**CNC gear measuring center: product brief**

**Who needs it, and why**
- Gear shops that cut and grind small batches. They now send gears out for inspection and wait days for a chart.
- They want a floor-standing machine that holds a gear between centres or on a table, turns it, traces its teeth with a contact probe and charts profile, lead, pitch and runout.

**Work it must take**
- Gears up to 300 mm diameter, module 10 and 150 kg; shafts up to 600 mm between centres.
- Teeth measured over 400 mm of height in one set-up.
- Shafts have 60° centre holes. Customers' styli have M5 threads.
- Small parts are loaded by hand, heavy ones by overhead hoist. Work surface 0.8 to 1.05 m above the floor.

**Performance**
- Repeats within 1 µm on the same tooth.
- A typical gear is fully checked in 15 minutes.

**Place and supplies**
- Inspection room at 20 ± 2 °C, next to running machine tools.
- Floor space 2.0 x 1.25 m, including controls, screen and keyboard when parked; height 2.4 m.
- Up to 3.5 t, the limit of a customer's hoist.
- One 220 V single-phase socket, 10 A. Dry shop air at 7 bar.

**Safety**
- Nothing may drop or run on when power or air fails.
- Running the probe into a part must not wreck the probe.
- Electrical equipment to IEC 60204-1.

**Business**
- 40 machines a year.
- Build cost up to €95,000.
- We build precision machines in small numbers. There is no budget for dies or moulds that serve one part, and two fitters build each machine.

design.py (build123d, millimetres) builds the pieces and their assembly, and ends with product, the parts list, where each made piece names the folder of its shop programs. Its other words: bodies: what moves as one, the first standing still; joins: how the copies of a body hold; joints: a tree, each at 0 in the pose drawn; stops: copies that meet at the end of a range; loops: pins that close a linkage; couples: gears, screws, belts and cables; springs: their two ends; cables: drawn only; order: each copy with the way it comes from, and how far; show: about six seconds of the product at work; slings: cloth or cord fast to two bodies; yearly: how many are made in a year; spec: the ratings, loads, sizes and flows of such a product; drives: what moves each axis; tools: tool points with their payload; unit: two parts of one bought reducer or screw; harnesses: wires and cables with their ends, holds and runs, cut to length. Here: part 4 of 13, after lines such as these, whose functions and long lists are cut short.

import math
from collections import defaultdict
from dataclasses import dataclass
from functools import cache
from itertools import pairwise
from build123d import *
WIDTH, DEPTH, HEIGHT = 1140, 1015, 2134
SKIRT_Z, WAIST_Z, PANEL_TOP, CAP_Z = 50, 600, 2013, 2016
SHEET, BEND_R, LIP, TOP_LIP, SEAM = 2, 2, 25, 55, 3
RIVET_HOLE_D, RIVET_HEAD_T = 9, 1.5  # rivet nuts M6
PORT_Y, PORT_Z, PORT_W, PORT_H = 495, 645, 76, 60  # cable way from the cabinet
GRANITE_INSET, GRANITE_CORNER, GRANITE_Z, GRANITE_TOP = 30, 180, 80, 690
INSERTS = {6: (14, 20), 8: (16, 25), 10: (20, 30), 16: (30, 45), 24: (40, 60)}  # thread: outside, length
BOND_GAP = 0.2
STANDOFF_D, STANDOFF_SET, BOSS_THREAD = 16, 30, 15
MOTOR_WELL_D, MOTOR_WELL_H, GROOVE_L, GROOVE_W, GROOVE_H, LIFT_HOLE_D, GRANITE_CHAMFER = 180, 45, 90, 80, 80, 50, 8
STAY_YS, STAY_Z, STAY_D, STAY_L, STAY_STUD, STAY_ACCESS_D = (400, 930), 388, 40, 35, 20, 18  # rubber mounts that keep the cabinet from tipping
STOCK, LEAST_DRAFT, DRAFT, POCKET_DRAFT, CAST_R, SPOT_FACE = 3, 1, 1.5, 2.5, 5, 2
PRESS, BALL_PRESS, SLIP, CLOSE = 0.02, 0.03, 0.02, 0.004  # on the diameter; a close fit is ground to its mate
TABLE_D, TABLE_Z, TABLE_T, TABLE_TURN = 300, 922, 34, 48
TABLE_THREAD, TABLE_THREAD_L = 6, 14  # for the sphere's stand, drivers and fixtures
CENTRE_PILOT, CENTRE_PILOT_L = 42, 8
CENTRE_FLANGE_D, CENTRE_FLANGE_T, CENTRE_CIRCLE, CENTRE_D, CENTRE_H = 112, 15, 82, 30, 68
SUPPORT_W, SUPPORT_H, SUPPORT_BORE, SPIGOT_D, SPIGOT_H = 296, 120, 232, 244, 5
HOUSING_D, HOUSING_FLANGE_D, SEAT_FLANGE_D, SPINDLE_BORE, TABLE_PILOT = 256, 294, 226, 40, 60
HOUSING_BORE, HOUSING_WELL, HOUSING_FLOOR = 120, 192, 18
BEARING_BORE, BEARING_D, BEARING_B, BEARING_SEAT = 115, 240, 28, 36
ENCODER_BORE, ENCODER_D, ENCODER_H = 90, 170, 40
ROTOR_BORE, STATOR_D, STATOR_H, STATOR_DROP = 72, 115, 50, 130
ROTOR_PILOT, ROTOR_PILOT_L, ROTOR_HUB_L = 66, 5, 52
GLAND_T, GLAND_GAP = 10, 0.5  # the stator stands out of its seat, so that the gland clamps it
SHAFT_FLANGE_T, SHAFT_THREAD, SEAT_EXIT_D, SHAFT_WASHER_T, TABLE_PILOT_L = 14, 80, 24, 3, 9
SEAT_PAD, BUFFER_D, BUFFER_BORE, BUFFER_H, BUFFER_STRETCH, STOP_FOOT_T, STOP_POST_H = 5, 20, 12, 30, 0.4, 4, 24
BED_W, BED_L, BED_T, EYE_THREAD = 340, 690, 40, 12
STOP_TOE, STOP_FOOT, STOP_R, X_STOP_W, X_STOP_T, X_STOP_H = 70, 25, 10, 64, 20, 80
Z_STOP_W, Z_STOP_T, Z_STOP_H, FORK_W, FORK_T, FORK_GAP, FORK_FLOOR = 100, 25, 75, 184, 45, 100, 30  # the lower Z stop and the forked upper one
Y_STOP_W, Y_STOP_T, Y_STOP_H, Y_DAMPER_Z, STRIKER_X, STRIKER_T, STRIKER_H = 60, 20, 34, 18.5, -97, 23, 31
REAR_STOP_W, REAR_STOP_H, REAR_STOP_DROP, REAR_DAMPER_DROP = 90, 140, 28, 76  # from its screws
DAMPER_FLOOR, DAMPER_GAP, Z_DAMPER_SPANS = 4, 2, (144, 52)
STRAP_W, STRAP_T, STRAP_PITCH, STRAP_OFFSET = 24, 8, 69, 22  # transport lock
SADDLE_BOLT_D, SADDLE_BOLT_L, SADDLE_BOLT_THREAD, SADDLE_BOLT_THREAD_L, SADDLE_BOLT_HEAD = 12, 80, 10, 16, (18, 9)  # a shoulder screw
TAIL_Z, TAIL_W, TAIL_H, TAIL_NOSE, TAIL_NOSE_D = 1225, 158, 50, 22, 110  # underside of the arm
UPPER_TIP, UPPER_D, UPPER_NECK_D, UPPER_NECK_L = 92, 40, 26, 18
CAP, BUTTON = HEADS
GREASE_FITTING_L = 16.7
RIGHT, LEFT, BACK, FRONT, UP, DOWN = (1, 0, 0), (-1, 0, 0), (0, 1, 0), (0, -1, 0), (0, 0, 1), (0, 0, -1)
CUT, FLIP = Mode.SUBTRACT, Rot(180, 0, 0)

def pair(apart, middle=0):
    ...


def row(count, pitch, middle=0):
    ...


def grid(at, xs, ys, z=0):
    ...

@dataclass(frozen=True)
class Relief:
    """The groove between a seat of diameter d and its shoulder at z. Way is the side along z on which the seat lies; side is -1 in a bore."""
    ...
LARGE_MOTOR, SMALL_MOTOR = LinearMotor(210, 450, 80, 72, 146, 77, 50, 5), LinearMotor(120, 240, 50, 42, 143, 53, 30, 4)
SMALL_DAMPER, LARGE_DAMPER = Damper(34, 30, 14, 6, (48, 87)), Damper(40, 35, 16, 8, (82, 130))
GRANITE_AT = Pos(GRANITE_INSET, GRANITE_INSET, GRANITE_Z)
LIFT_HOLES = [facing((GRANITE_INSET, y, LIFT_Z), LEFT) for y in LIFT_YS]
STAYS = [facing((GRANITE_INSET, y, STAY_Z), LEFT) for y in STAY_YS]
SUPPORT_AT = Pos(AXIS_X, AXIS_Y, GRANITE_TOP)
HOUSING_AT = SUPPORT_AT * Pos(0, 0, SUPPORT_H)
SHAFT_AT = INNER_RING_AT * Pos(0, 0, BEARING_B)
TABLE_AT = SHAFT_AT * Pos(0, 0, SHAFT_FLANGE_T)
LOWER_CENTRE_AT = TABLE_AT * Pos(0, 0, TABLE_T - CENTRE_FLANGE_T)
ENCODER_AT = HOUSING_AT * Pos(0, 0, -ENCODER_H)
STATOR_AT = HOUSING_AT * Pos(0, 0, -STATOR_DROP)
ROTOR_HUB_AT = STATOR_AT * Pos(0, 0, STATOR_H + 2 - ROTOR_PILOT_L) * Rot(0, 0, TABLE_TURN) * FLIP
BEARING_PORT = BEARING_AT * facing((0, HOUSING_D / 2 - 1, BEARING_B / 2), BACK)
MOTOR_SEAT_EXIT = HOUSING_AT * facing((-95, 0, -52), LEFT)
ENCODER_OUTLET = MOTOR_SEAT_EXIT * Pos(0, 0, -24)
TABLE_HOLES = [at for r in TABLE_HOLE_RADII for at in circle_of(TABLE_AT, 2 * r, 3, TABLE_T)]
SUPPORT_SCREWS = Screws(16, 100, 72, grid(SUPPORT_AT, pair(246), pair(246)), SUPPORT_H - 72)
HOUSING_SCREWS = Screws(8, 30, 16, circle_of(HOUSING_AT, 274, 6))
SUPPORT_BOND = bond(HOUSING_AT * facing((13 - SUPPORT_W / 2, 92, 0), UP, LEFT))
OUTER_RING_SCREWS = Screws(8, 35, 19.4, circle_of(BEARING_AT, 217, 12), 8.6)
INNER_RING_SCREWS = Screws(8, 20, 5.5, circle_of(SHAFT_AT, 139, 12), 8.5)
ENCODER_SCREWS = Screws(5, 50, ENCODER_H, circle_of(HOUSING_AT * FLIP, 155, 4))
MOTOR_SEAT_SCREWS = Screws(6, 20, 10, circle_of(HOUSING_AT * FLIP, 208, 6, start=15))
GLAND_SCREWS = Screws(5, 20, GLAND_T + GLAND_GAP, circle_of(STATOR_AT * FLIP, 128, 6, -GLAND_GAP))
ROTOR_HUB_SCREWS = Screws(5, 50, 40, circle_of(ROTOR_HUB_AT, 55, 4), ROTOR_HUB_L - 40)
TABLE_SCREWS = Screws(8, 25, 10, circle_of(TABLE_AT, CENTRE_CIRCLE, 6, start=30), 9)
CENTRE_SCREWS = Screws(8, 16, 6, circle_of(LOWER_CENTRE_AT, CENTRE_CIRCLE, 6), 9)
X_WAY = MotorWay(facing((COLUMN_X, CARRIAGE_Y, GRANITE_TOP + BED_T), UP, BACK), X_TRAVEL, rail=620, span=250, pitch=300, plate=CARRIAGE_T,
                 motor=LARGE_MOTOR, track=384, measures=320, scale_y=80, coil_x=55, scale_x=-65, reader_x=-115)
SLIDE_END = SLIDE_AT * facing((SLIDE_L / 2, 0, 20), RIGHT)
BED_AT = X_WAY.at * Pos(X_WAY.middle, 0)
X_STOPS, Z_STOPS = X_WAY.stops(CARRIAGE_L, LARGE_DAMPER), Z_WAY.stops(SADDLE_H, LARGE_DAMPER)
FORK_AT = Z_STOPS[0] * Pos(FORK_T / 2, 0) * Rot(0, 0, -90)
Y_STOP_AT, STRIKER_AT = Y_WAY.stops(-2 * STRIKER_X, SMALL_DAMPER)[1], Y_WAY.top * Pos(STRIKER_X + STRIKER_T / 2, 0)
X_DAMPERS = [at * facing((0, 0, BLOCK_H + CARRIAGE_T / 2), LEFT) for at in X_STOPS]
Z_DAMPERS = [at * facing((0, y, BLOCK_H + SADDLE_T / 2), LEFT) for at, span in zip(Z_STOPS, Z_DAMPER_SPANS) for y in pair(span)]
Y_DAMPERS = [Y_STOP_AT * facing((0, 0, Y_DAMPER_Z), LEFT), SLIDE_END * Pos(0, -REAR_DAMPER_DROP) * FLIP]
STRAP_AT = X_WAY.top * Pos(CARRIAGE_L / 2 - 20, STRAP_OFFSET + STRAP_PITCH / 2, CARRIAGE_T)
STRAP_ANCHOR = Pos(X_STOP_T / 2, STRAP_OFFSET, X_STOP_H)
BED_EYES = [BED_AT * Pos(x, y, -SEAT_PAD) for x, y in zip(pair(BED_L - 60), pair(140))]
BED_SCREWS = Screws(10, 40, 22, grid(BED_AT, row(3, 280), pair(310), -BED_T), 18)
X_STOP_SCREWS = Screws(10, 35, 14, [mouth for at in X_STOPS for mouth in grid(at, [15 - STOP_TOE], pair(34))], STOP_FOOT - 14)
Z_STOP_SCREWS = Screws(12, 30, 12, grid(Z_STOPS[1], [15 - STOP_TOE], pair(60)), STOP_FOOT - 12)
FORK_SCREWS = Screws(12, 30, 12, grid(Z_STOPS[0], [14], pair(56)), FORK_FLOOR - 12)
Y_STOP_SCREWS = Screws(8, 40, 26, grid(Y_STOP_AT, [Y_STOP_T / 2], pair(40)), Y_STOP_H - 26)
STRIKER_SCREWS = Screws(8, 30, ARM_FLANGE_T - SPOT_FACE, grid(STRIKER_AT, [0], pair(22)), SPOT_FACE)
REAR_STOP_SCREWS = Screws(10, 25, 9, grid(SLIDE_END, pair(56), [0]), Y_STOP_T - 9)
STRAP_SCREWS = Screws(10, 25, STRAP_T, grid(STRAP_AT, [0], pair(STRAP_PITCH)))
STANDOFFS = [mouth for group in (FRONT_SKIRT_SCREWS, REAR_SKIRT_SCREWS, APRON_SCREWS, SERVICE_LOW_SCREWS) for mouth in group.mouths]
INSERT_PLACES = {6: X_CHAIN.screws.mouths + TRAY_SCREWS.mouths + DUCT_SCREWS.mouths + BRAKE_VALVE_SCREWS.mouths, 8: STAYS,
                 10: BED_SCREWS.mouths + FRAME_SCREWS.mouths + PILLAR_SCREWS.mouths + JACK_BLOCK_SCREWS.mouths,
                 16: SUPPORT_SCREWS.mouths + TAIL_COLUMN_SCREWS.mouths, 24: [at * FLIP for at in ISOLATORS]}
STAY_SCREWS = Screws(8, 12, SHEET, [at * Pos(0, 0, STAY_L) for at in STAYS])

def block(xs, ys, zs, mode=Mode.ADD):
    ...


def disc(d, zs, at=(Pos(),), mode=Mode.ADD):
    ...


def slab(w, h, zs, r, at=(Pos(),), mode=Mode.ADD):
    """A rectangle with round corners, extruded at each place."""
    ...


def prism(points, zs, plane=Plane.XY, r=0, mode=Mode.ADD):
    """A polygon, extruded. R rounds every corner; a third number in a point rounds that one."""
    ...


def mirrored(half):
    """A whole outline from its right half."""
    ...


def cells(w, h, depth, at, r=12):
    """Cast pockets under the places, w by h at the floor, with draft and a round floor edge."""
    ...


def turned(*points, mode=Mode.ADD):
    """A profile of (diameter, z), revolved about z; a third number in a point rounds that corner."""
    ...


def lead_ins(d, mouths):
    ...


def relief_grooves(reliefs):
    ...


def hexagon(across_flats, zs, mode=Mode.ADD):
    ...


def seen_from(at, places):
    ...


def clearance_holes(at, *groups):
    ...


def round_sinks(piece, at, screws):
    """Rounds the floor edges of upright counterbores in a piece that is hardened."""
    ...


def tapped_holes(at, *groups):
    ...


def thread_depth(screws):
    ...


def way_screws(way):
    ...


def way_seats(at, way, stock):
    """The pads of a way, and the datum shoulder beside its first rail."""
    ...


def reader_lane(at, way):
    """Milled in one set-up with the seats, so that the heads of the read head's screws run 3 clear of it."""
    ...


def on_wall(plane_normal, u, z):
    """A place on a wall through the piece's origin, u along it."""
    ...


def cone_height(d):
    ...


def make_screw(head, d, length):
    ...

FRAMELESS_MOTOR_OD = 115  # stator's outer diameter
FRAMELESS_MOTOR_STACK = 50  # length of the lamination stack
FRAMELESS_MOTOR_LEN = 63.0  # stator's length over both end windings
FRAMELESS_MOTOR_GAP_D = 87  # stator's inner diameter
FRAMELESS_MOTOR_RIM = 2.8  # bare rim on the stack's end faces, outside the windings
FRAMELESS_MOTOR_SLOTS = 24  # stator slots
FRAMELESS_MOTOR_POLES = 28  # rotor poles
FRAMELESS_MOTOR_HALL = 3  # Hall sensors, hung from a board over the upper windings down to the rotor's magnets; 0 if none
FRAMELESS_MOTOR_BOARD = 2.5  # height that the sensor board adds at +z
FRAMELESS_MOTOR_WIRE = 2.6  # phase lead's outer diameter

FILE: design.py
def make_frameless_motor_leads():
    top = (FRAMELESS_MOTOR_LEN + FRAMELESS_MOTOR_STACK) / 2
    mid = (FRAMELESS_MOTOR_OD / 2 - FRAMELESS_MOTOR_RIM + FRAMELESS_MOTOR_GAP_D / 2 + 1.3) / 2
    with BuildPart() as leads:
        for k in (-1, 0, 1):  # three phases; the first 15 mm of about 300
            with Locations(Location((0, 0, 0), (0, 0, 180 + (k + 0.5) * 360 / FRAMELESS_MOTOR_SLOTS)) * Location((mid, 0, top + 7.5))):
                Cylinder(FRAMELESS_MOTOR_WIRE / 2, 15)
        if FRAMELESS_MOTOR_HALL:
            with BuildPart(mode=Mode.ADD):
                with Locations((0, 0, top + 0.6)):
                    Cylinder(mid + 2, 1.2)
                    Cylinder(FRAMELESS_MOTOR_GAP_D / 2 + 0.4, 1.2, mode=Mode.SUBTRACT)
                    Box(FRAMELESS_MOTOR_OD, FRAMELESS_MOTOR_OD, 9, align=(Align.MAX, Align.CENTER, Align.CENTER), mode=Mode.SUBTRACT)
                for k in (-1, 0, 1):  # the sensors reach down beside the magnets' ends, 120 electrical degrees apart
                    with Locations(Rot(0, 0, k * 240 / FRAMELESS_MOTOR_POLES) * Pos(FRAMELESS_MOTOR_GAP_D / 2 + 0.65, 0, FRAMELESS_MOTOR_STACK + 0.2)):
                        Box(1, 2.8, top + 0.8 - FRAMELESS_MOTOR_STACK, align=(Align.CENTER, Align.CENTER, Align.MIN))
                for k in (-2, -1, 0, 1, 2):
                    with Locations((mid, k * 1.4, top + FRAMELESS_MOTOR_BOARD / 2)):
                        Box(1.2, 1.2, FRAMELESS_MOTOR_BOARD)  # pads of the five thin sensor leads
    return leads.part


SCREW_SUPPORT_FIXED_BORE = 15  # journal
SCREW_SUPPORT_FIXED_W = 70  # width of the block, or of the flange's square
SCREW_SUPPORT_FIXED_H = 48  # height of the block, or the flange's diameter
SCREW_SUPPORT_FIXED_AXIS = 28  # foot to axis; 0 on a flange
SCREW_SUPPORT_FIXED_L = 27  # housing length
SCREW_SUPPORT_FIXED_COVER = 6  # cover thickness
SCREW_SUPPORT_FIXED_PX = 54  # foot holes across, or bolt circle
SCREW_SUPPORT_FIXED_PZ = 15  # foot holes along the axis
SCREW_SUPPORT_FIXED_HOLE = 6.6  # screw hole
SCREW_SUPPORT_FIXED_PILOT = 32  # body diameter g6 of a flange; bearings' outside on a block
SCREW_SUPPORT_FIXED_SEAT = 0  # length of the pilot before the flange
SCREW_SUPPORT_FIXED_FT = 38  # flange thickness, or height of the block's ears
SCREW_SUPPORT_FIXED_TOP = 40  # width of the block above its ears
SCREW_SUPPORT_FIXED_INNER = 37  # length of inner rings and collars
SCREW_SUPPORT_FIXED_PAIR = 18  # width of the pair of bearings 7002


def make_screw_support_fixed_housing():
    top = (Align.CENTER, Align.CENTER, Align.MAX)
    with BuildPart() as housing:
        if SCREW_SUPPORT_FIXED_AXIS:
            with Locations((0, -SCREW_SUPPORT_FIXED_AXIS, -2)):
                Box(SCREW_SUPPORT_FIXED_W, SCREW_SUPPORT_FIXED_FT, SCREW_SUPPORT_FIXED_L, align=(Align.CENTER, Align.MIN, Align.MAX))
                Box(SCREW_SUPPORT_FIXED_TOP, SCREW_SUPPORT_FIXED_H, SCREW_SUPPORT_FIXED_L, align=(Align.CENTER, Align.MIN, Align.MAX))
            with Locations((0, 0, -2 - SCREW_SUPPORT_FIXED_L)):
                Box(SCREW_SUPPORT_FIXED_TOP - 2, min(SCREW_SUPPORT_FIXED_TOP - 2, 2 * (SCREW_SUPPORT_FIXED_H - SCREW_SUPPORT_FIXED_AXIS) - 2),
                    SCREW_SUPPORT_FIXED_COVER, align=top)
            with Locations(*[Location((x * SCREW_SUPPORT_FIXED_PX / 2, 0, -2 - SCREW_SUPPORT_FIXED_L / 2 + z * SCREW_SUPPORT_FIXED_PZ / 2), (90, 0, 0))
                             for x in (-1, 1) for z in (-1, 1)]):
                Cylinder(SCREW_SUPPORT_FIXED_HOLE / 2, 3 * SCREW_SUPPORT_FIXED_H, mode=Mode.SUBTRACT)
        else:
            with Locations((0, 0, -2 - SCREW_SUPPORT_FIXED_SEAT)):
                Cylinder(SCREW_SUPPORT_FIXED_H / 2, SCREW_SUPPORT_FIXED_FT, align=top)
                Box(SCREW_SUPPORT_FIXED_W, SCREW_SUPPORT_FIXED_W, SCREW_SUPPORT_FIXED_FT, align=top, mode=Mode.INTERSECT)
                with PolarLocations(SCREW_SUPPORT_FIXED_PX / 2, 4, 45):
                    Cylinder(SCREW_SUPPORT_FIXED_HOLE / 2, 3 * SCREW_SUPPORT_FIXED_FT, mode=Mode.SUBTRACT)
            with Locations((0, 0, -2)):
                Cylinder(SCREW_SUPPORT_FIXED_PILOT / 2, SCREW_SUPPORT_FIXED_SEAT, align=top)
        Cylinder(0.7 * SCREW_SUPPORT_FIXED_BORE + 1.55, 4 * SCREW_SUPPORT_FIXED_L, mode=Mode.SUBTRACT)
        with Locations((0, 0, -2 - SCREW_SUPPORT_FIXED_L / 2)):  # the bearings' room
            Cylinder(SCREW_SUPPORT_FIXED_PILOT / 2 + 0.03, SCREW_SUPPORT_FIXED_PAIR + 0.04, mode=Mode.SUBTRACT)
    return housing.part


def make_screw_support_fixed_inner():
    with BuildPart() as inner:
        Cylinder(0.7 * SCREW_SUPPORT_FIXED_BORE + 1.5, SCREW_SUPPORT_FIXED_INNER, align=(Align.CENTER, Align.CENTER, Align.MAX))  # collars and inner rings
        with Locations((0, 0, -2 - SCREW_SUPPORT_FIXED_L / 2)):
            Cylinder(SCREW_SUPPORT_FIXED_PILOT / 2, SCREW_SUPPORT_FIXED_PAIR)
        Cylinder(SCREW_SUPPORT_FIXED_BORE / 2, 3 * SCREW_SUPPORT_FIXED_INNER, mode=Mode.SUBTRACT)
    return inner.part


SCREW_SUPPORT_FREE_BORE = 15  # journal
SCREW_SUPPORT_FREE_W = 70  # width of the block, or of the flange's square
SCREW_SUPPORT_FREE_H = 48  # height of the block, or the flange's diameter
SCREW_SUPPORT_FREE_AXIS = 28  # foot to axis; 0 on a flange
SCREW_SUPPORT_FREE_L = 20  # housing length
SCREW_SUPPORT_FREE_PX = 54  # foot holes across, or bolt circle
SCREW_SUPPORT_FREE_HOLE = 6.6  # screw hole
SCREW_SUPPORT_FREE_PILOT = 0  # body diameter g6 of a flange
SCREW_SUPPORT_FREE_SEAT = 0  # length of the pilot
SCREW_SUPPORT_FREE_FT = 38  # height of the block's ears
SCREW_SUPPORT_FREE_TOP = 40  # width of the block above its ears
SCREW_SUPPORT_FREE_OD = 32  # bearing's outside diameter
SCREW_SUPPORT_FREE_B = 9  # bearing's width

def make_screw_support_free_housing():
    low = (Align.CENTER, Align.CENTER, Align.MIN)
    with BuildPart() as housing:
        if SCREW_SUPPORT_FREE_AXIS:
            with Locations((0, -SCREW_SUPPORT_FREE_AXIS, 0)):
                Box(SCREW_SUPPORT_FREE_W, SCREW_SUPPORT_FREE_FT, SCREW_SUPPORT_FREE_L, align=(Align.CENTER, Align.MIN, Align.CENTER))
                Box(SCREW_SUPPORT_FREE_TOP, SCREW_SUPPORT_FREE_H, SCREW_SUPPORT_FREE_L, align=(Align.CENTER, Align.MIN, Align.CENTER))
            with Locations(*[Location((x * SCREW_SUPPORT_FREE_PX / 2, 0, 0), (90, 0, 0)) for x in (-1, 1)]):
                Cylinder(SCREW_SUPPORT_FREE_HOLE / 2, 3 * SCREW_SUPPORT_FREE_H, mode=Mode.SUBTRACT)
        else:
            with Locations((0, 0, SCREW_SUPPORT_FREE_SEAT - SCREW_SUPPORT_FREE_L / 2)):
                Cylinder(SCREW_SUPPORT_FREE_H / 2, SCREW_SUPPORT_FREE_L - SCREW_SUPPORT_FREE_SEAT, align=low)
                Box(SCREW_SUPPORT_FREE_W, SCREW_SUPPORT_FREE_W, SCREW_SUPPORT_FREE_L, align=low, mode=Mode.INTERSECT)
            with PolarLocations(SCREW_SUPPORT_FREE_PX / 2, 4, 45):
                Cylinder(SCREW_SUPPORT_FREE_HOLE / 2, 3 * SCREW_SUPPORT_FREE_L, mode=Mode.SUBTRACT)
            with Locations((0, 0, -SCREW_SUPPORT_FREE_L / 2)):
                Cylinder(SCREW_SUPPORT_FREE_PILOT / 2, SCREW_SUPPORT_FREE_SEAT, align=low)
        Cylinder(SCREW_SUPPORT_FREE_OD / 2 + 0.03, 3 * SCREW_SUPPORT_FREE_L, mode=Mode.SUBTRACT)
    return housing.part


def make_screw_support_free_bearing():
    with BuildPart() as bearing:
        Cylinder(SCREW_SUPPORT_FREE_OD / 2, SCREW_SUPPORT_FREE_B)
        chamfer(bearing.edges(), 0.4)
        with Locations((0, 0, SCREW_SUPPORT_FREE_B / 2), (0, 0, -SCREW_SUPPORT_FREE_B / 2)):  # the shields
            Torus((SCREW_SUPPORT_FREE_OD + SCREW_SUPPORT_FREE_BORE) / 4, 0.08 * (SCREW_SUPPORT_FREE_OD - SCREW_SUPPORT_FREE_BORE), mode=Mode.SUBTRACT)
        Cylinder(SCREW_SUPPORT_FREE_BORE / 2, 2 * SCREW_SUPPORT_FREE_B, mode=Mode.SUBTRACT)
    return bearing.part


PLANETARY_GEAR_MOTOR_D = 56  # gearbox diameter
PLANETARY_GEAR_MOTOR_MOTOR = 52  # motor diameter
PLANETARY_GEAR_MOTOR_GEAR = 50  # gearbox length, longer with each stage
PLANETARY_GEAR_MOTOR_CAN = 92  # motor length behind it
PLANETARY_GEAR_MOTOR_ENC = 0  # encoder's length behind the motor, without its plug; 0 without one
PLANETARY_GEAR_MOTOR_SHAFT = 12  # shaft diameter
PLANETARY_GEAR_MOTOR_FLAT = 11  # shaft thickness at the flat
PLANETARY_GEAR_MOTOR_CUT = 25  # length of the flat
PLANETARY_GEAR_MOTOR_E = 32  # shaft length from the front face
PLANETARY_GEAR_MOTOR_BOSS = 32  # centring boss diameter
PLANETARY_GEAR_MOTOR_BH = 4  # centring boss height
PLANETARY_GEAR_MOTOR_PCD = 44  # bolt circle
PLANETARY_GEAR_MOTOR_N = 4  # tapped holes
PLANETARY_GEAR_MOTOR_MS = 5  # thread of the holes
PLANETARY_GEAR_MOTOR_DEEP = 10  # depth of the holes


def make_planetary_gear_motor_gearbox():
    with BuildPart() as box:
        with Locations((0, 0, -PLANETARY_GEAR_MOTOR_GEAR / 2)):
            Cylinder(PLANETARY_GEAR_MOTOR_D / 2, PLANETARY_GEAR_MOTOR_GEAR)
        chamfer(box.edges(), 0.4)
        with BuildSketch(Plane.XY.offset(-PLANETARY_GEAR_MOTOR_DEEP - 1), Plane.XY.offset(2 - PLANETARY_GEAR_MOTOR_GEAR)):
            Circle(PLANETARY_GEAR_MOTOR_D / 2)
            Circle(PLANETARY_GEAR_MOTOR_D / 2 - 0.4, mode=Mode.SUBTRACT)
        extrude(amount=0.5, mode=Mode.SUBTRACT)  # joints of front cover, ring gear and motor flange
        with Locations((0, 0, PLANETARY_GEAR_MOTOR_BH / 2)):
            Cylinder(PLANETARY_GEAR_MOTOR_BOSS / 2, PLANETARY_GEAR_MOTOR_BH)
        with PolarLocations(PLANETARY_GEAR_MOTOR_PCD / 2, PLANETARY_GEAR_MOTOR_N, 45):
            Cylinder(PLANETARY_GEAR_MOTOR_MS / 2, 2 * PLANETARY_GEAR_MOTOR_DEEP, mode=Mode.SUBTRACT)
        Cylinder(PLANETARY_GEAR_MOTOR_SHAFT / 2 + 0.1, 2 * PLANETARY_GEAR_MOTOR_DEEP, mode=Mode.SUBTRACT)
    return box.part


def make_planetary_gear_motor_motor():
    end = -PLANETARY_GEAR_MOTOR_GEAR - PLANETARY_GEAR_MOTOR_CAN
    with BuildPart() as motor:
        with Locations((0, 0, end + PLANETARY_GEAR_MOTOR_CAN / 2)):
            Cylinder(PLANETARY_GEAR_MOTOR_MOTOR / 2, PLANETARY_GEAR_MOTOR_CAN)
        fillet(motor.edges().group_by(Axis.Z)[0], PLANETARY_GEAR_MOTOR_MOTOR * 0.03)
        with Locations((0, 0, end + PLANETARY_GEAR_MOTOR_CAN * 0.45)):
            Cylinder(PLANETARY_GEAR_MOTOR_MOTOR / 2 + 0.08, PLANETARY_GEAR_MOTOR_CAN * 0.6)  # flux ring rolled round the can
        if PLANETARY_GEAR_MOTOR_ENC:
            with Locations((0, 0, end - PLANETARY_GEAR_MOTOR_ENC / 2)):
                Cylinder(PLANETARY_GEAR_MOTOR_MOTOR * 0.45, PLANETARY_GEAR_MOTOR_ENC)  # encoder under its cap
            with Locations((0, -PLANETARY_GEAR_MOTOR_MOTOR * 0.2, end - PLANETARY_GEAR_MOTOR_ENC - 2)):
                Box(15, 5, 5)  # six-way plug
            with Locations((0, -PLANETARY_GEAR_MOTOR_MOTOR * 0.2, end - PLANETARY_GEAR_MOTOR_ENC - 3)):
                Box(13, 3.6, 4, mode=Mode.SUBTRACT)
        else:
            with Locations((0, 0, end - 1)):
                Cylinder(PLANETARY_GEAR_MOTOR_MOTOR * 0.16, 2)  # rear bearing
            with Locations((PLANETARY_GEAR_MOTOR_MOTOR * 0.33, 0, end - 2.5), (-PLANETARY_GEAR_MOTOR_MOTOR * 0.33, 0, end - 2.5)):
                Box(0.5, PLANETARY_GEAR_MOTOR_MOTOR * 0.09, 7)  # terminals
    return motor.part


def make_planetary_gear_motor_shaft():
    with BuildPart() as shaft:
        with Locations((0, 0, (PLANETARY_GEAR_MOTOR_E - PLANETARY_GEAR_MOTOR_DEEP) / 2)):
            Cylinder(PLANETARY_GEAR_MOTOR_SHAFT / 2, PLANETARY_GEAR_MOTOR_E + PLANETARY_GEAR_MOTOR_DEEP)
        chamfer(shaft.edges().group_by(Axis.Z)[-1], 0.4)
        with Locations((PLANETARY_GEAR_MOTOR_FLAT, 0, PLANETARY_GEAR_MOTOR_E - PLANETARY_GEAR_MOTOR_CUT / 2)):
            Box(PLANETARY_GEAR_MOTOR_SHAFT, PLANETARY_GEAR_MOTOR_SHAFT, PLANETARY_GEAR_MOTOR_CUT, mode=Mode.SUBTRACT)  # the flat
    return shaft.part


LEVELLING_FOOT_M = 12  # thread diameter, M
LEVELLING_FOOT_PITCH = 1.75  # thread pitch
LEVELLING_FOOT_STUD = 50  # length of thread above the hexagon
LEVELLING_FOOT_D = 50  # base diameter
LEVELLING_FOOT_H = 28  # height from the floor to the hexagon's top
LEVELLING_FOOT_RIM = 4.0  # height of the base's rim
LEVELLING_FOOT_AF = 17  # hexagon for the spanner, across flats
LEVELLING_FOOT_HEX = 7  # height of the hexagon
LEVELLING_FOOT_BALL = 16  # ball diameter
LEVELLING_FOOT_PAD = 0  # thickness of the rubber pad under the base, 0 for none


def make_levelling_foot_stud():
    ball = LEVELLING_FOOT_PAD + 3 + LEVELLING_FOOT_BALL / 2 - LEVELLING_FOOT_H
    with BuildPart() as stud:
        Cylinder(LEVELLING_FOOT_M / 2, LEVELLING_FOOT_STUD, align=(Align.CENTER, Align.CENTER, Align.MIN))
        chamfer(stud.edges().sort_by(Axis.Z)[-1], LEVELLING_FOOT_PITCH * 0.6)
        with BuildSketch():
            RegularPolygon(LEVELLING_FOOT_AF / 2, 6, major_radius=False)
        extrude(amount=-LEVELLING_FOOT_HEX)
        with Locations((0, 0, ball)):
            Sphere(LEVELLING_FOOT_BALL / 2)
            Cylinder(LEVELLING_FOOT_BALL * 0.29, -LEVELLING_FOOT_HEX - ball, align=(Align.CENTER, Align.CENTER, Align.MIN))
    return stud.part


def make_levelling_foot_base():
    floor = -LEVELLING_FOOT_H
    ball = floor + LEVELLING_FOOT_PAD + 3 + LEVELLING_FOOT_BALL / 2
    top = ball + LEVELLING_FOOT_BALL * 0.24  # the socket closes over the ball and holds it
    with BuildPart() as base:
        with BuildSketch(Plane.XZ):
            with BuildLine():
                Polyline((0, floor + LEVELLING_FOOT_PAD), (LEVELLING_FOOT_D / 2, floor + LEVELLING_FOOT_PAD),
                         (LEVELLING_FOOT_D / 2, floor + LEVELLING_FOOT_PAD + LEVELLING_FOOT_RIM), (LEVELLING_FOOT_BALL * 0.85, top - LEVELLING_FOOT_BALL * 0.2),
                         (LEVELLING_FOOT_BALL * 0.72, top), (0, top), close=True)
            make_face()
        revolve(axis=Axis.Z)
        fillet(base.edges().filter_by(GeomType.CIRCLE).group_by(SortBy.RADIUS)[-1].sort_by(Axis.Z)[-1], LEVELLING_FOOT_RIM * 0.4)
        if LEVELLING_FOOT_PAD:  # the rubber pad, set in a little from the rim
            with Locations((0, 0, floor)):
                Cylinder(LEVELLING_FOOT_D / 2 - 1, LEVELLING_FOOT_PAD, align=(Align.CENTER, Align.CENTER, Align.MIN))
        with Locations((0, 0, ball)):
            Sphere(LEVELLING_FOOT_BALL / 2 + 0.1, mode=Mode.SUBTRACT)
    return base.part


STRAIGHT_NIPPLE_D = 6  # thread, major diameter
STRAIGHT_NIPPLE_DEEP = 5.5  # length of the thread
STRAIGHT_NIPPLE_AF = 7  # hexagon, across flats
STRAIGHT_NIPPLE_BODY = 3  # height of the hexagon
STRAIGHT_NIPPLE_ANGLE = 0  # the head's lean from the thread's axis
STRAIGHT_NIPPLE_Z = 3  # height at which the head's axis leaves the thread's
STRAIGHT_NIPPLE_OUT = 0  # along the head's axis to its foot
STRAIGHT_NIPPLE_HEAD = 6.5  # diameter of the head's bead, which the coupler grips


@cache
def make_straight_nipple_nipple():
    lean = math.radians(STRAIGHT_NIPPLE_ANGLE)
    along = (math.sin(lean), 0, math.cos(lean))
    with BuildPart() as nipple:
        Cylinder(STRAIGHT_NIPPLE_D / 2, STRAIGHT_NIPPLE_DEEP, align=(Align.CENTER, Align.CENTER, Align.MAX))
        chamfer(nipple.edges().group_by(Axis.Z)[0], 0.6)
        with BuildSketch():
            RegularPolygon(STRAIGHT_NIPPLE_AF / 2, 6, major_radius=False, rotation=30)  # a flat faces +x
        extrude(amount=STRAIGHT_NIPPLE_BODY)
        with BuildSketch(Plane(origin=(0, 0, STRAIGHT_NIPPLE_Z), x_dir=(along[2], 0, -along[0]), z_dir=(0, -1, 0))):  # half the head
            f = STRAIGHT_NIPPLE_OUT
            Polygon((0, 0), (3, 0), (3, f), (2.45, f + 1.4), (2.45, f + 2.8), (STRAIGHT_NIPPLE_HEAD / 2, f + 3.8), (STRAIGHT_NIPPLE_HEAD / 2, f + 4.9),
                    (1.6, f + 7.5), (0, f + 7.5), align=None)
        revolve(axis=Axis((0, 0, STRAIGHT_NIPPLE_Z), along))
        with Locations(Plane(origin=(0, 0, STRAIGHT_NIPPLE_Z), x_dir=(along[2], 0, -along[0]), z_dir=along).offset(STRAIGHT_NIPPLE_OUT + 7.5)):
            Cylinder(1, 1, mode=Mode.SUBTRACT)
            with Locations((0, 0, -0.9)):
                Sphere(0.9)  # the ball that closes it
        with Locations((0, 0, -STRAIGHT_NIPPLE_DEEP)):
            Cylinder(1.25, STRAIGHT_NIPPLE_DEEP + STRAIGHT_NIPPLE_Z, align=(Align.CENTER, Align.CENTER, Align.MIN), mode=Mode.SUBTRACT)
    return nipple.part


@cache
def make_grease_fitting():
    with BuildPart() as fitting:
        hexagon(10, (0, 4))
        turned((0, -5), (5, -5), (6, -4.5), (6, 0), (9.8, 0), (9.8, 14.5), (6, 14.5), (6, 15.6), (8, 15.6), (8, GREASE_FITTING_L), (0, GREASE_FITTING_L))
        disc(3, (-5, 2), mode=CUT)
        disc(4.2, (2, 17), mode=CUT)
    return fitting.part


EXTERNAL_CIRCLIP_T = 1  # ring thickness
EXTERNAL_CIRCLIP_LUG = 3.6  # height of the lugs, across the ring
EXTERNAL_CIRCLIP_B = 2.2  # ring's width opposite the gap
EXTERNAL_CIRCLIP_HOLE = 1.7  # plier holes
EXTERNAL_CIRCLIP_WIDE = 3.4  # width of a lug, along the ring
EXTERNAL_CIRCLIP_GROOVE = 14.3  # groove diameter
EXTERNAL_CIRCLIP_GAP = 3.3  # gap between the lugs, fitted


def make_external_circlip_ring():
    inner = EXTERNAL_CIRCLIP_GROOVE / 2  # it sits on the groove's floor
    across = EXTERNAL_CIRCLIP_GAP / 2 + EXTERNAL_CIRCLIP_WIDE / 2  # from the middle to a plier hole
    with BuildPart() as ring:
        with BuildSketch() as flat:
            with Locations((0, 0.2 * EXTERNAL_CIRCLIP_B)):
                Circle(inner + 0.8 * EXTERNAL_CIRCLIP_B)  # off centre: the ring thins towards its lugs
            with Locations((-across, -0.6 * inner), (across, -0.6 * inner)):
                Rectangle(EXTERNAL_CIRCLIP_WIDE, inner + EXTERNAL_CIRCLIP_LUG, align=(Align.CENTER, Align.MAX))
            Circle(inner + EXTERNAL_CIRCLIP_LUG, mode=Mode.INTERSECT)
            Circle(inner, mode=Mode.SUBTRACT)
            Rectangle(EXTERNAL_CIRCLIP_GAP, inner + 2 * EXTERNAL_CIRCLIP_LUG, align=(Align.CENTER, Align.MAX), mode=Mode.SUBTRACT)
            fillet(flat.vertices(), 0.15 * EXTERNAL_CIRCLIP_B)
            down = math.sqrt((inner + EXTERNAL_CIRCLIP_LUG - EXTERNAL_CIRCLIP_HOLE) ** 2 - across**2)
            with Locations((-across, -down), (across, -down)):
                Circle(EXTERNAL_CIRCLIP_HOLE / 2, mode=Mode.SUBTRACT)  # for the pliers
        extrude(amount=EXTERNAL_CIRCLIP_T)
    return ring.part


MAGNETIC_CATCH_L = 50  # housing length
MAGNETIC_CATCH_W = 15  # depth of the catch, poles included
MAGNETIC_CATCH_H = 14  # housing height
MAGNETIC_CATCH_BLOCK = 27  # length of the housing's middle
MAGNETIC_CATCH_EAR = 3  # thickness of the ears
MAGNETIC_CATCH_HX = 39  # screw slots, apart
MAGNETIC_CATCH_SLOT = 3.5  # slot width
MAGNETIC_CATCH_SLOT_L = 6  # slot length, along the door's travel
MAGNETIC_CATCH_PROUD = 0.8  # how far the poles stand out of the housing
MAGNETIC_CATCH_POLE = 10  # height over both poles


def make_magnetic_catch_housing():
    middle = (MAGNETIC_CATCH_W + MAGNETIC_CATCH_PROUD) / 2
    with BuildPart() as housing:
        with Locations((0, middle, 0)):
            Box(MAGNETIC_CATCH_L, MAGNETIC_CATCH_W - MAGNETIC_CATCH_PROUD, MAGNETIC_CATCH_EAR, align=(Align.CENTER, Align.CENTER, Align.MIN))
            fillet(edges().filter_by(Axis.Z), 3)
            Box(MAGNETIC_CATCH_BLOCK, MAGNETIC_CATCH_W - MAGNETIC_CATCH_PROUD, MAGNETIC_CATCH_H, align=(Align.CENTER, Align.CENTER, Align.MIN))
        fillet(edges().filter_by(Axis.Y).group_by(Axis.Z)[-1], 1)
        with BuildSketch():
            with Locations((-MAGNETIC_CATCH_HX / 2, middle), (MAGNETIC_CATCH_HX / 2, middle)):
                SlotOverall(MAGNETIC_CATCH_SLOT_L, MAGNETIC_CATCH_SLOT, rotation=90)
        extrude(amount=MAGNETIC_CATCH_EAR, mode=Mode.SUBTRACT)
        with Locations((0, 0, MAGNETIC_CATCH_H / 2)):  # the magnet's pocket, with play so that the poles can settle on the strike
            Box(MAGNETIC_CATCH_BLOCK - 3.6, MAGNETIC_CATCH_W - 1.4, MAGNETIC_CATCH_POLE + 0.4, align=(Align.CENTER, Align.MIN, Align.CENTER), mode=Mode.SUBTRACT)
        with Locations((0, MAGNETIC_CATCH_PROUD, MAGNETIC_CATCH_H / 2)):  # a bar between the poles keeps the magnet in
            Box(MAGNETIC_CATCH_BLOCK - 2, 1.2, MAGNETIC_CATCH_POLE - 3.4, align=(Align.CENTER, Align.MIN, Align.CENTER))
    return housing.part


def make_magnetic_catch_magnet():
    with BuildPart() as magnet:
        with Locations((0, 0, MAGNETIC_CATCH_H / 2)):
            Box(MAGNETIC_CATCH_BLOCK - 4, MAGNETIC_CATCH_W - 2.2, MAGNETIC_CATCH_POLE, align=(Align.CENTER, Align.MIN, Align.CENTER))
            Box(MAGNETIC_CATCH_BLOCK - 4, 2, MAGNETIC_CATCH_POLE - 3, align=(Align.CENTER, Align.MIN, Align.CENTER), mode=Mode.SUBTRACT)  # the magnet lies back between its poles
    return magnet.part


RIVET_NUT_D = 6  # thread
RIVET_NUT_BODY = 8.9  # body diameter
RIVET_NUT_HEAD = 13  # head diameter
RIVET_NUT_HT = RIVET_HEAD_T  # head thickness
RIVET_NUT_L = 18  # whole length before setting
RIVET_NUT_TL = 6.5  # threaded length, at the far end
RIVET_NUT_NECK = 7.2  # bore of the thin-walled neck


def make_rivet_nut_nut():
    with BuildPart() as nut:
        Cylinder(RIVET_NUT_HEAD / 2, RIVET_NUT_HT, align=(Align.CENTER, Align.CENTER, Align.MIN))
        Cylinder(RIVET_NUT_BODY / 2, RIVET_NUT_L - RIVET_NUT_HT, align=(Align.CENTER, Align.CENTER, Align.MAX))
        chamfer(nut.faces().sort_by(Axis.Z)[0].edges(), 0.4)
        with Locations((0, 0, (RIVET_NUT_HT - RIVET_NUT_L) / 2 - 0.3)):
            with PolarLocations(RIVET_NUT_BODY / 2, 24):  # straight knurl
                Box(0.3, 0.06 * RIVET_NUT_BODY, RIVET_NUT_L - RIVET_NUT_HT - 0.6, mode=Mode.SUBTRACT)
        Cylinder(RIVET_NUT_D / 2, 3 * RIVET_NUT_L, mode=Mode.SUBTRACT)
        with Locations((0, 0, RIVET_NUT_HT - RIVET_NUT_L + RIVET_NUT_TL)):  # the neck that folds
            Cylinder(RIVET_NUT_NECK / 2, RIVET_NUT_L, align=(Align.CENTER, Align.CENTER, Align.MIN), mode=Mode.SUBTRACT)
    return nut.part


# ---------------------------------------------------------------- Base
GRANITE_W, GRANITE_D, GRANITE_H = WIDTH - 2 * GRANITE_INSET, DEPTH - 2 * GRANITE_INSET, GRANITE_TOP - GRANITE_Z
GRANITE_OUTLINE = [(GRANITE_CORNER, 0), (GRANITE_W, 0), (GRANITE_W, GRANITE_D), (0, GRANITE_D), (0, GRANITE_CORNER)]
STANDOFF_L = GRANITE_INSET - SHEET + STANDOFF_SET


def make_granite_base():
    with BuildPart() as base:
        prism(GRANITE_OUTLINE, (0, GRANITE_H))
        chamfer(base.edges().group_by(Axis.Z)[0], GRANITE_CHAMFER)
        disc(MOTOR_WELL_D, (-MOTOR_WELL_H, 0), seen_from(GRANITE_AT, [SUPPORT_AT]), CUT)  # room for the torque motor
        slab(2 * GROOVE_L, GROOVE_W, (-GROOVE_H, 0), 20, [Pos(0, PORT_Y - GRANITE_INSET, GRANITE_H)], CUT)  # cable groove
        for thread, (outside, length) in INSERTS.items():
            disc(outside, (-length, 0), seen_from(GRANITE_AT, INSERT_PLACES[thread]), CUT)
        disc(STANDOFF_D + BOND_GAP, (-STANDOFF_L, 0), seen_from(GRANITE_AT, STANDOFFS), CUT)
        disc(LIFT_HOLE_D, (-GRANITE_W, 0), seen_from(GRANITE_AT, LIFT_HOLES), CUT)  # for lifting bars
    return base.part


@cache
def make_insert(thread):
    outside, length = INSERTS[thread]
    with BuildPart() as insert:
        disc(outside - BOND_GAP, (-length, 0))
        chamfer(insert.edges().filter_by(GeomType.CIRCLE).sort_by(Axis.Z)[-1], 0.5)
        for z in pair(length // 3, 1.5 - length / 2):  # keys for the resin
            turned((outside - 2, z), (outside, z), (outside, z - 3), (outside - 2, z - 3), mode=CUT)
        disc(thread, (-length, 0), mode=CUT)
    return insert.part


@cache
def make_boss(length, d=STANDOFF_D):
    """A round standoff, tapped M6 in its face at z = 0."""
    with BuildPart() as boss:
        disc(d, (-length, 0))
        chamfer(boss.edges().sort_by(Axis.Z)[-1], 0.5)
        disc(6, (-BOSS_THREAD, 0), mode=CUT)
    return boss.part


@cache
def make_isolator():
    """The jack's hexagon lies below the skirt's edge, where a spanner reaches it."""
    with BuildPart() as isolator:
        turned(*[(d, z - GRANITE_Z) for d, z in ((0, 0), (146, 0), (146, 8), (160, 8), (160, 22), (144, 28), (24, 28))], (24, 45), (0, 45))
        hexagon(36, (30 - GRANITE_Z, SKIRT_Z - 4 - GRANITE_Z))
    return isolator.part


@cache
def make_cabinet_stay():
    with BuildPart() as stay:
        turned((0, -STAY_STUD), (STAY_SCREWS.d, -STAY_STUD), (STAY_SCREWS.d, 0), (STAY_D, 0), (STAY_D, STAY_L), (0, STAY_L))
        tapped_holes(STAYS[0], STAY_SCREWS)
    return stay.part


# ---------------------------------------------------------------- Rotary table
REGISTER_D = SPIGOT_D + 0.2


def spindle_support_casting(stock=0):
    with BuildPart() as casting:
        slab(SUPPORT_W, SUPPORT_W, (-stock, SUPPORT_H + stock), 16)
        disc(SUPPORT_BORE, (-stock, SUPPORT_H + stock), mode=CUT)
        slab(130, 56, (0, SUPPORT_W / 2), 20, [on_wall(way, 0, 50) for way in (LEFT, RIGHT, FRONT, BACK)], CUT)  # for cables and slings
    return casting.part


def make_spindle_support():
    with BuildPart() as support:
        add(spindle_support_casting())
        disc(REGISTER_D, (SUPPORT_H - SPIGOT_H - 1, SUPPORT_H), mode=CUT)
        lead_ins(REGISTER_D, [Pos(0, 0, SUPPORT_H)])
        clearance_holes(SUPPORT_AT, SUPPORT_SCREWS)
        tapped_holes(SUPPORT_AT, HOUSING_SCREWS, SUPPORT_BOND)
    return support.part


def make_spindle_housing():
    top, flange, pilot = BEARING_SEAT + BEARING_B + 4, HOUSING_SCREWS.grip, SEAT_FLANGE_D + 0.05
    port = seen_from(HOUSING_AT, [BEARING_PORT])
    with BuildPart() as housing:
        turned((HOUSING_BORE, 0), (pilot, 0), (pilot, 1 - SPIGOT_H), (pilot + 2, -SPIGOT_H), (SPIGOT_D - 2, -SPIGOT_H), (SPIGOT_D, 1 - SPIGOT_H), (SPIGOT_D, 0),
               (HOUSING_FLANGE_D, 0), (HOUSING_FLANGE_D, flange - 1), (HOUSING_FLANGE_D - 2, flange), (HOUSING_D, flange), (HOUSING_D, top - 1), (HOUSING_D - 2, top),
               (BEARING_D + 2, top), (BEARING_D, top - 2), (BEARING_D, BEARING_SEAT), (HOUSING_WELL, BEARING_SEAT), (HOUSING_WELL, HOUSING_FLOOR),
               (HOUSING_BORE, HOUSING_FLOOR))
        disc(14, (0, 2), port, CUT)
        disc(6, (-9, 0), port, CUT)  # M6 grease port onto the bearing's groove
        clearance_holes(HOUSING_AT, HOUSING_SCREWS)
        tapped_holes(HOUSING_AT, OUTER_RING_SCREWS, ENCODER_SCREWS, MOTOR_SEAT_SCREWS)
    return housing.part


SHAFT_SHOULDERS = [-BEARING_SEAT - BEARING_B + z for z in (2, -ENCODER_H, STATOR_H + 2 - STATOR_DROP, STATOR_H + 2 - STATOR_DROP - ROTOR_PILOT_L)]
SHAFT_SEATS = BEARING_BORE - SLIP, ENCODER_BORE - SLIP, ROTOR_PILOT - 2 * SLIP
SHAFT_RELIEFS = Relief(TABLE_PILOT - SLIP, SHAFT_FLANGE_T, 1), Relief(SHAFT_SEATS[1], SHAFT_SHOULDERS[0], -1), Relief(SHAFT_SEATS[0], 0, -1)


def make_spindle_shaft():
    (bearing_end, encoder_end, thread_end, end), (first, second, fourth) = SHAFT_SHOULDERS, SHAFT_SEATS
    pilot, top, nose, relief = TABLE_PILOT - SLIP, SHAFT_FLANGE_T, SHAFT_FLANGE_T + TABLE_PILOT_L, SHAFT_THREAD - 3
    with BuildPart() as shaft:
        turned((SPINDLE_BORE, nose), (pilot - 2, nose), (pilot, nose - 1), (pilot, top), (162, top), (164, top - 1), (164, 0),
               (first, 0), (first, bearing_end + 1), (first - 2, bearing_end), (second, bearing_end), (second, encoder_end + 1), (second - 2, encoder_end),
               (relief, encoder_end), (relief, encoder_end - 4), (SHAFT_THREAD, encoder_end - 4), (SHAFT_THREAD, thread_end + 1.5), (relief, thread_end),
               (fourth, thread_end), (fourth, end + 1), (fourth - 2, end), (SPINDLE_BORE, end))
        relief_grooves(SHAFT_RELIEFS)
        clearance_holes(SHAFT_AT, INNER_RING_SCREWS)
        tapped_holes(SHAFT_AT, TABLE_SCREWS, ROTOR_HUB_SCREWS)
    return shaft.part


def make_rotor_hub():
    """The rotor is bonded to it and comes off with it, which frees the lock nut, the encoder and the bearing."""
    seat, rim = ROTOR_BORE - 2 * SLIP, 0.5 - ROTOR_PILOT_L
    with BuildPart() as hub:
        turned((SPINDLE_BORE, 0), (ROTOR_PILOT, 0), (ROTOR_PILOT, rim), (seat, rim), (seat, ROTOR_HUB_L - 1), (seat - 2, ROTOR_HUB_L), (SPINDLE_BORE, ROTOR_HUB_L))
        clearance_holes(ROTOR_HUB_AT, ROTOR_HUB_SCREWS)
    return hub.part


def make_encoder_body():
    with BuildPart() as body:
        turned((110.2, 0), (ENCODER_D, 0), (ENCODER_D, ENCODER_H), (110.2, ENCODER_H))
        slab(12, 18, (-14, 0), 1, seen_from(ENCODER_AT, [ENCODER_OUTLET * Pos(0, 4)]))  # cable outlet
        clearance_holes(ENCODER_AT, ENCODER_SCREWS)
    return body.part


def make_motor_seat():
    shoulder, end, seat_d = STATOR_H - STATOR_DROP, GLAND_GAP - STATOR_DROP, STATOR_D + 0.05
    with BuildPart() as seat:
        turned((176, 0), (SEAT_FLANGE_D - 1, 0), (SEAT_FLANGE_D, -0.5), (SEAT_FLANGE_D, -10), (190, -10), (190, shoulder + 2), (186, shoulder), (140, shoulder),
               (140, end), (seat_d + 1, end), (seat_d, end + 1), (seat_d, shoulder), (111, shoulder), (111, shoulder + 10), (176, shoulder + 10))
        disc(SEAT_EXIT_D, (-12, 0), seen_from(HOUSING_AT, [MOTOR_SEAT_EXIT]), CUT)  # for the encoder's cable
        clearance_holes(HOUSING_AT, MOTOR_SEAT_SCREWS)
        tapped_holes(HOUSING_AT, GLAND_SCREWS)
    return seat.part


def make_motor_gland():
    with BuildPart() as gland:
        turned((111, 0), (140, 0), (140, 1 - GLAND_T), (138, -GLAND_T), (113, -GLAND_T), (111, 1 - GLAND_T))
        clearance_holes(STATOR_AT, GLAND_SCREWS)
    return gland.part


def make_table():
    floor, recess, rim, socket = TABLE_T - CENTRE_FLANGE_T, CENTRE_FLANGE_D + 1, HOUSING_D + 4, TABLE_PILOT_L + 1
    with BuildPart() as table:
        turned((CENTRE_PILOT, socket), (TABLE_PILOT, socket), (TABLE_PILOT, 0.5), (TABLE_PILOT + 1, 0), (rim, 0), (rim, -15), (rim + 2, -16),  # the rim is a labyrinth
               (TABLE_D - 2, -16), (TABLE_D, -15), (TABLE_D, TABLE_T - 2), (TABLE_D - 4, TABLE_T), (recess + 1, TABLE_T), (recess, TABLE_T - 0.5), (recess, floor),
               (CENTRE_PILOT + 1, floor), (CENTRE_PILOT, floor - 0.5))
        disc(TABLE_THREAD, (-TABLE_THREAD_L, 0), seen_from(TABLE_AT, TABLE_HOLES), CUT)
        clearance_holes(TABLE_AT, TABLE_SCREWS)
        tapped_holes(TABLE_AT, CENTRE_SCREWS)
    return table.part


CENTRE_SPIGOT = CENTRE_PILOT - CLOSE
SPIGOT_RELIEFS = [Relief(CENTRE_SPIGOT, 0, -1)]

def make_lower_centre():
    """Its spigot is ground true to the point, and centres it in the table's ground bore."""
    tip = CENTRE_FLANGE_T + CENTRE_H
    with BuildPart() as centre:
        turned((0, -CENTRE_PILOT_L), (CENTRE_SPIGOT - 2, -CENTRE_PILOT_L), (CENTRE_SPIGOT, 1 - CENTRE_PILOT_L), (CENTRE_SPIGOT, 0),
               (CENTRE_FLANGE_D, 0), (CENTRE_FLANGE_D, CENTRE_FLANGE_T - 1), (CENTRE_FLANGE_D - 2, CENTRE_FLANGE_T),
               (CENTRE_D, CENTRE_FLANGE_T, 2), (CENTRE_D, tip - cone_height(CENTRE_D)), (1, tip - cone_height(1)), (0, tip - cone_height(1)))
        relief_grooves(SPIGOT_RELIEFS)
        clearance_holes(LOWER_CENTRE_AT, CENTRE_SCREWS)
        round_sinks(centre, LOWER_CENTRE_AT, CENTRE_SCREWS)
    return centre.part


def make_pinion():
    """The work: a pinion on its arbor, with a 60 degree centre hole in each end. The lower centre turns it by friction: 0.06 N m,
    against 0.01 N m from a scanning force of 0.5 N. Larger work takes the driver from the machine's kit, in the table's holes."""
    between, mouth = TAIL_Z - UPPER_TIP - TABLE_Z - CENTRE_H, cone_height(7)
    with BuildPart() as pinion:
        turned((0, 0), (7, -mouth), (12, -mouth), (12, 13), (28, 13), (28, 42), (30, 45), (30, 86), (16, 88), (16, between + mouth), (7, between + mouth), (0, between))
        with BuildSketch(Plane.XY.offset(47)):
            with PolarLocations(0, 22):
                Polygon((14.5, -1.4), (16.5, -1.2), (18, -0.5), (18, 0.5), (16.5, 1.2), (14.5, 1.4), align=None)
        extrude(amount=37)
    return pinion.part


# ---------------------------------------------------------------- Measuring axes
def x_bed_casting(stock=0):
    with BuildPart() as casting:
        slab(BED_L, BED_W, (-BED_T - stock, -SEAT_PAD), 12)
        fillet(casting.edges().group_by(Axis.Z)[-1], 3)
        cells(124, 84, 6, [at * FLIP for at in grid(Pos(), row(4, 142), pair(102), -BED_T)])
        way_seats(BED_AT, X_WAY, stock)
    return casting.part


def make_x_bed():
    with BuildPart() as bed:
        add(x_bed_casting())
        reader_lane(BED_AT, X_WAY)
        tapped_holes(BED_AT, *way_screws(X_WAY))
        clearance_holes(BED_AT, BED_SCREWS)
        disc(EYE_THREAD, (-BED_T, 0), seen_from(BED_AT, BED_EYES), CUT)
    return bed.part


def stop_angle(width, thickness, height):
    """An upright for the dampers, with a foot that lies under the moving member's way."""
    prism([(-STOP_TOE, 0), (thickness, 0), (thickness, height), (0, height), (0, STOP_FOOT, STOP_R), (-STOP_TOE, STOP_FOOT)], pair(width), Plane.XZ)


@cache
def make_x_stop():
    """It takes 11 kN. Its top is level with the carriage's, for the transport strap."""
    with BuildPart() as stop:
        stop_angle(X_STOP_W, X_STOP_T, X_STOP_H)
        clearance_holes(X_STOPS[0], X_STOP_SCREWS)
        disc(LARGE_DAMPER.thread, (-X_STOP_T, 0), seen_from(X_STOPS[0], X_DAMPERS[:1]), CUT)
        disc(STRAP_SCREWS.d, (-thread_depth(STRAP_SCREWS), 0), [STRAP_ANCHOR], CUT)
    return stop.part


def make_lower_z_stop():
    """It takes 26 kN."""
    with BuildPart() as stop:
        stop_angle(Z_STOP_W, Z_STOP_T, Z_STOP_H)
        clearance_holes(Z_STOPS[1], Z_STOP_SCREWS)
        disc(LARGE_DAMPER.thread, (-Z_STOP_T, 0), seen_from(Z_STOPS[1], Z_DAMPERS[2:]), CUT)
    return stop.part


def make_upper_z_stop():
    """It takes 26 kN. The ropes and their hitch pass between its prongs."""
    with BuildPart() as stop:
        prism(mirrored([(FORK_W / 2, 0), (FORK_W / 2, Z_STOP_H), (FORK_GAP / 2, Z_STOP_H), (FORK_GAP / 2, FORK_FLOOR, STOP_R)]), pair(FORK_T), Plane.XZ)
        clearance_holes(FORK_AT, FORK_SCREWS)
        disc(LARGE_DAMPER.thread, (-Z_STOP_T, 0), seen_from(FORK_AT, Z_DAMPERS[:2]), CUT)
    return stop.part


def make_front_y_stop():
    """It stands between the rails, over the head's sleeve, and takes 10 kN from the striker."""
    with BuildPart() as stop:
        block((0, Y_STOP_T), pair(Y_STOP_W), (0, Y_STOP_H))
        clearance_holes(Y_STOP_AT, Y_STOP_SCREWS)
        disc(SMALL_DAMPER.thread, (-Y_STOP_T, 0), seen_from(Y_STOP_AT, Y_DAMPERS[:1]), CUT)
    return stop.part


def make_y_striker():
    """It rides ahead of the coil; of aluminium, so that the magnets don't pull it."""
    with BuildPart() as striker:
        block(pair(STRIKER_T), pair(SMALL_MOTOR.track_w), (-STRIKER_H, 0))
        tapped_holes(STRIKER_AT, STRIKER_SCREWS)
    return striker.part


def make_rear_y_stop():
    """It hangs from the slide's end, and takes 10 kN from the probe arm's end wall."""
    with BuildPart() as stop:
        slab(REAR_STOP_W, REAR_STOP_H, (0, Y_STOP_T), CAST_R, [Pos(0, -REAR_STOP_DROP)])
        clearance_holes(SLIDE_END, REAR_STOP_SCREWS)
        disc(SMALL_DAMPER.thread, (-Y_STOP_T, 0), seen_from(SLIDE_END, Y_DAMPERS[1:]), CUT)
    return stop.part


@cache
def make_damper(size):
    """A hollow body on the screw that it is sold with."""
    with BuildPart() as damper:
        turned((0, 0), (size.d - 6, 0), (size.d, size.length / 2, 30), (size.d - 6, size.length), (size.d - 18, size.length), (size.d - 14, size.length / 2),
               (size.d - 18, DAMPER_FLOOR), (0, DAMPER_FLOOR))
        with Locations((0, 0, DAMPER_FLOOR)):
            add(make_screw(CAP, size.thread, 2 * size.thread + DAMPER_FLOOR))
    return damper.part


def make_transport_strap():
    """It holds the column's 400 kg at 1 g."""
    with BuildPart() as strap:
        slab(STRAP_W, STRAP_PITCH + STRAP_W + 4, (0, STRAP_T), 8)
        clearance_holes(STRAP_AT, STRAP_SCREWS)
    return strap.part


def make_saddle_bolt():
    """Without the Y slide, the counterweight pulls the saddle up with 573 N."""
    (head_d, head_h), d, end, top = SADDLE_BOLT_HEAD, SADDLE_BOLT_THREAD, -SADDLE_BOLT_THREAD_L, SADDLE_BOLT_L
    with BuildPart() as bolt:
        turned((0, end), (d - 1, end), (d, end + 0.5), (d, 0), (SADDLE_BOLT_D, 0), (SADDLE_BOLT_D, top), (head_d, top), (head_d, top + head_h), (0, top + head_h))
        hexagon(6, (top + head_h / 2, top + head_h), CUT)
    return bolt.part
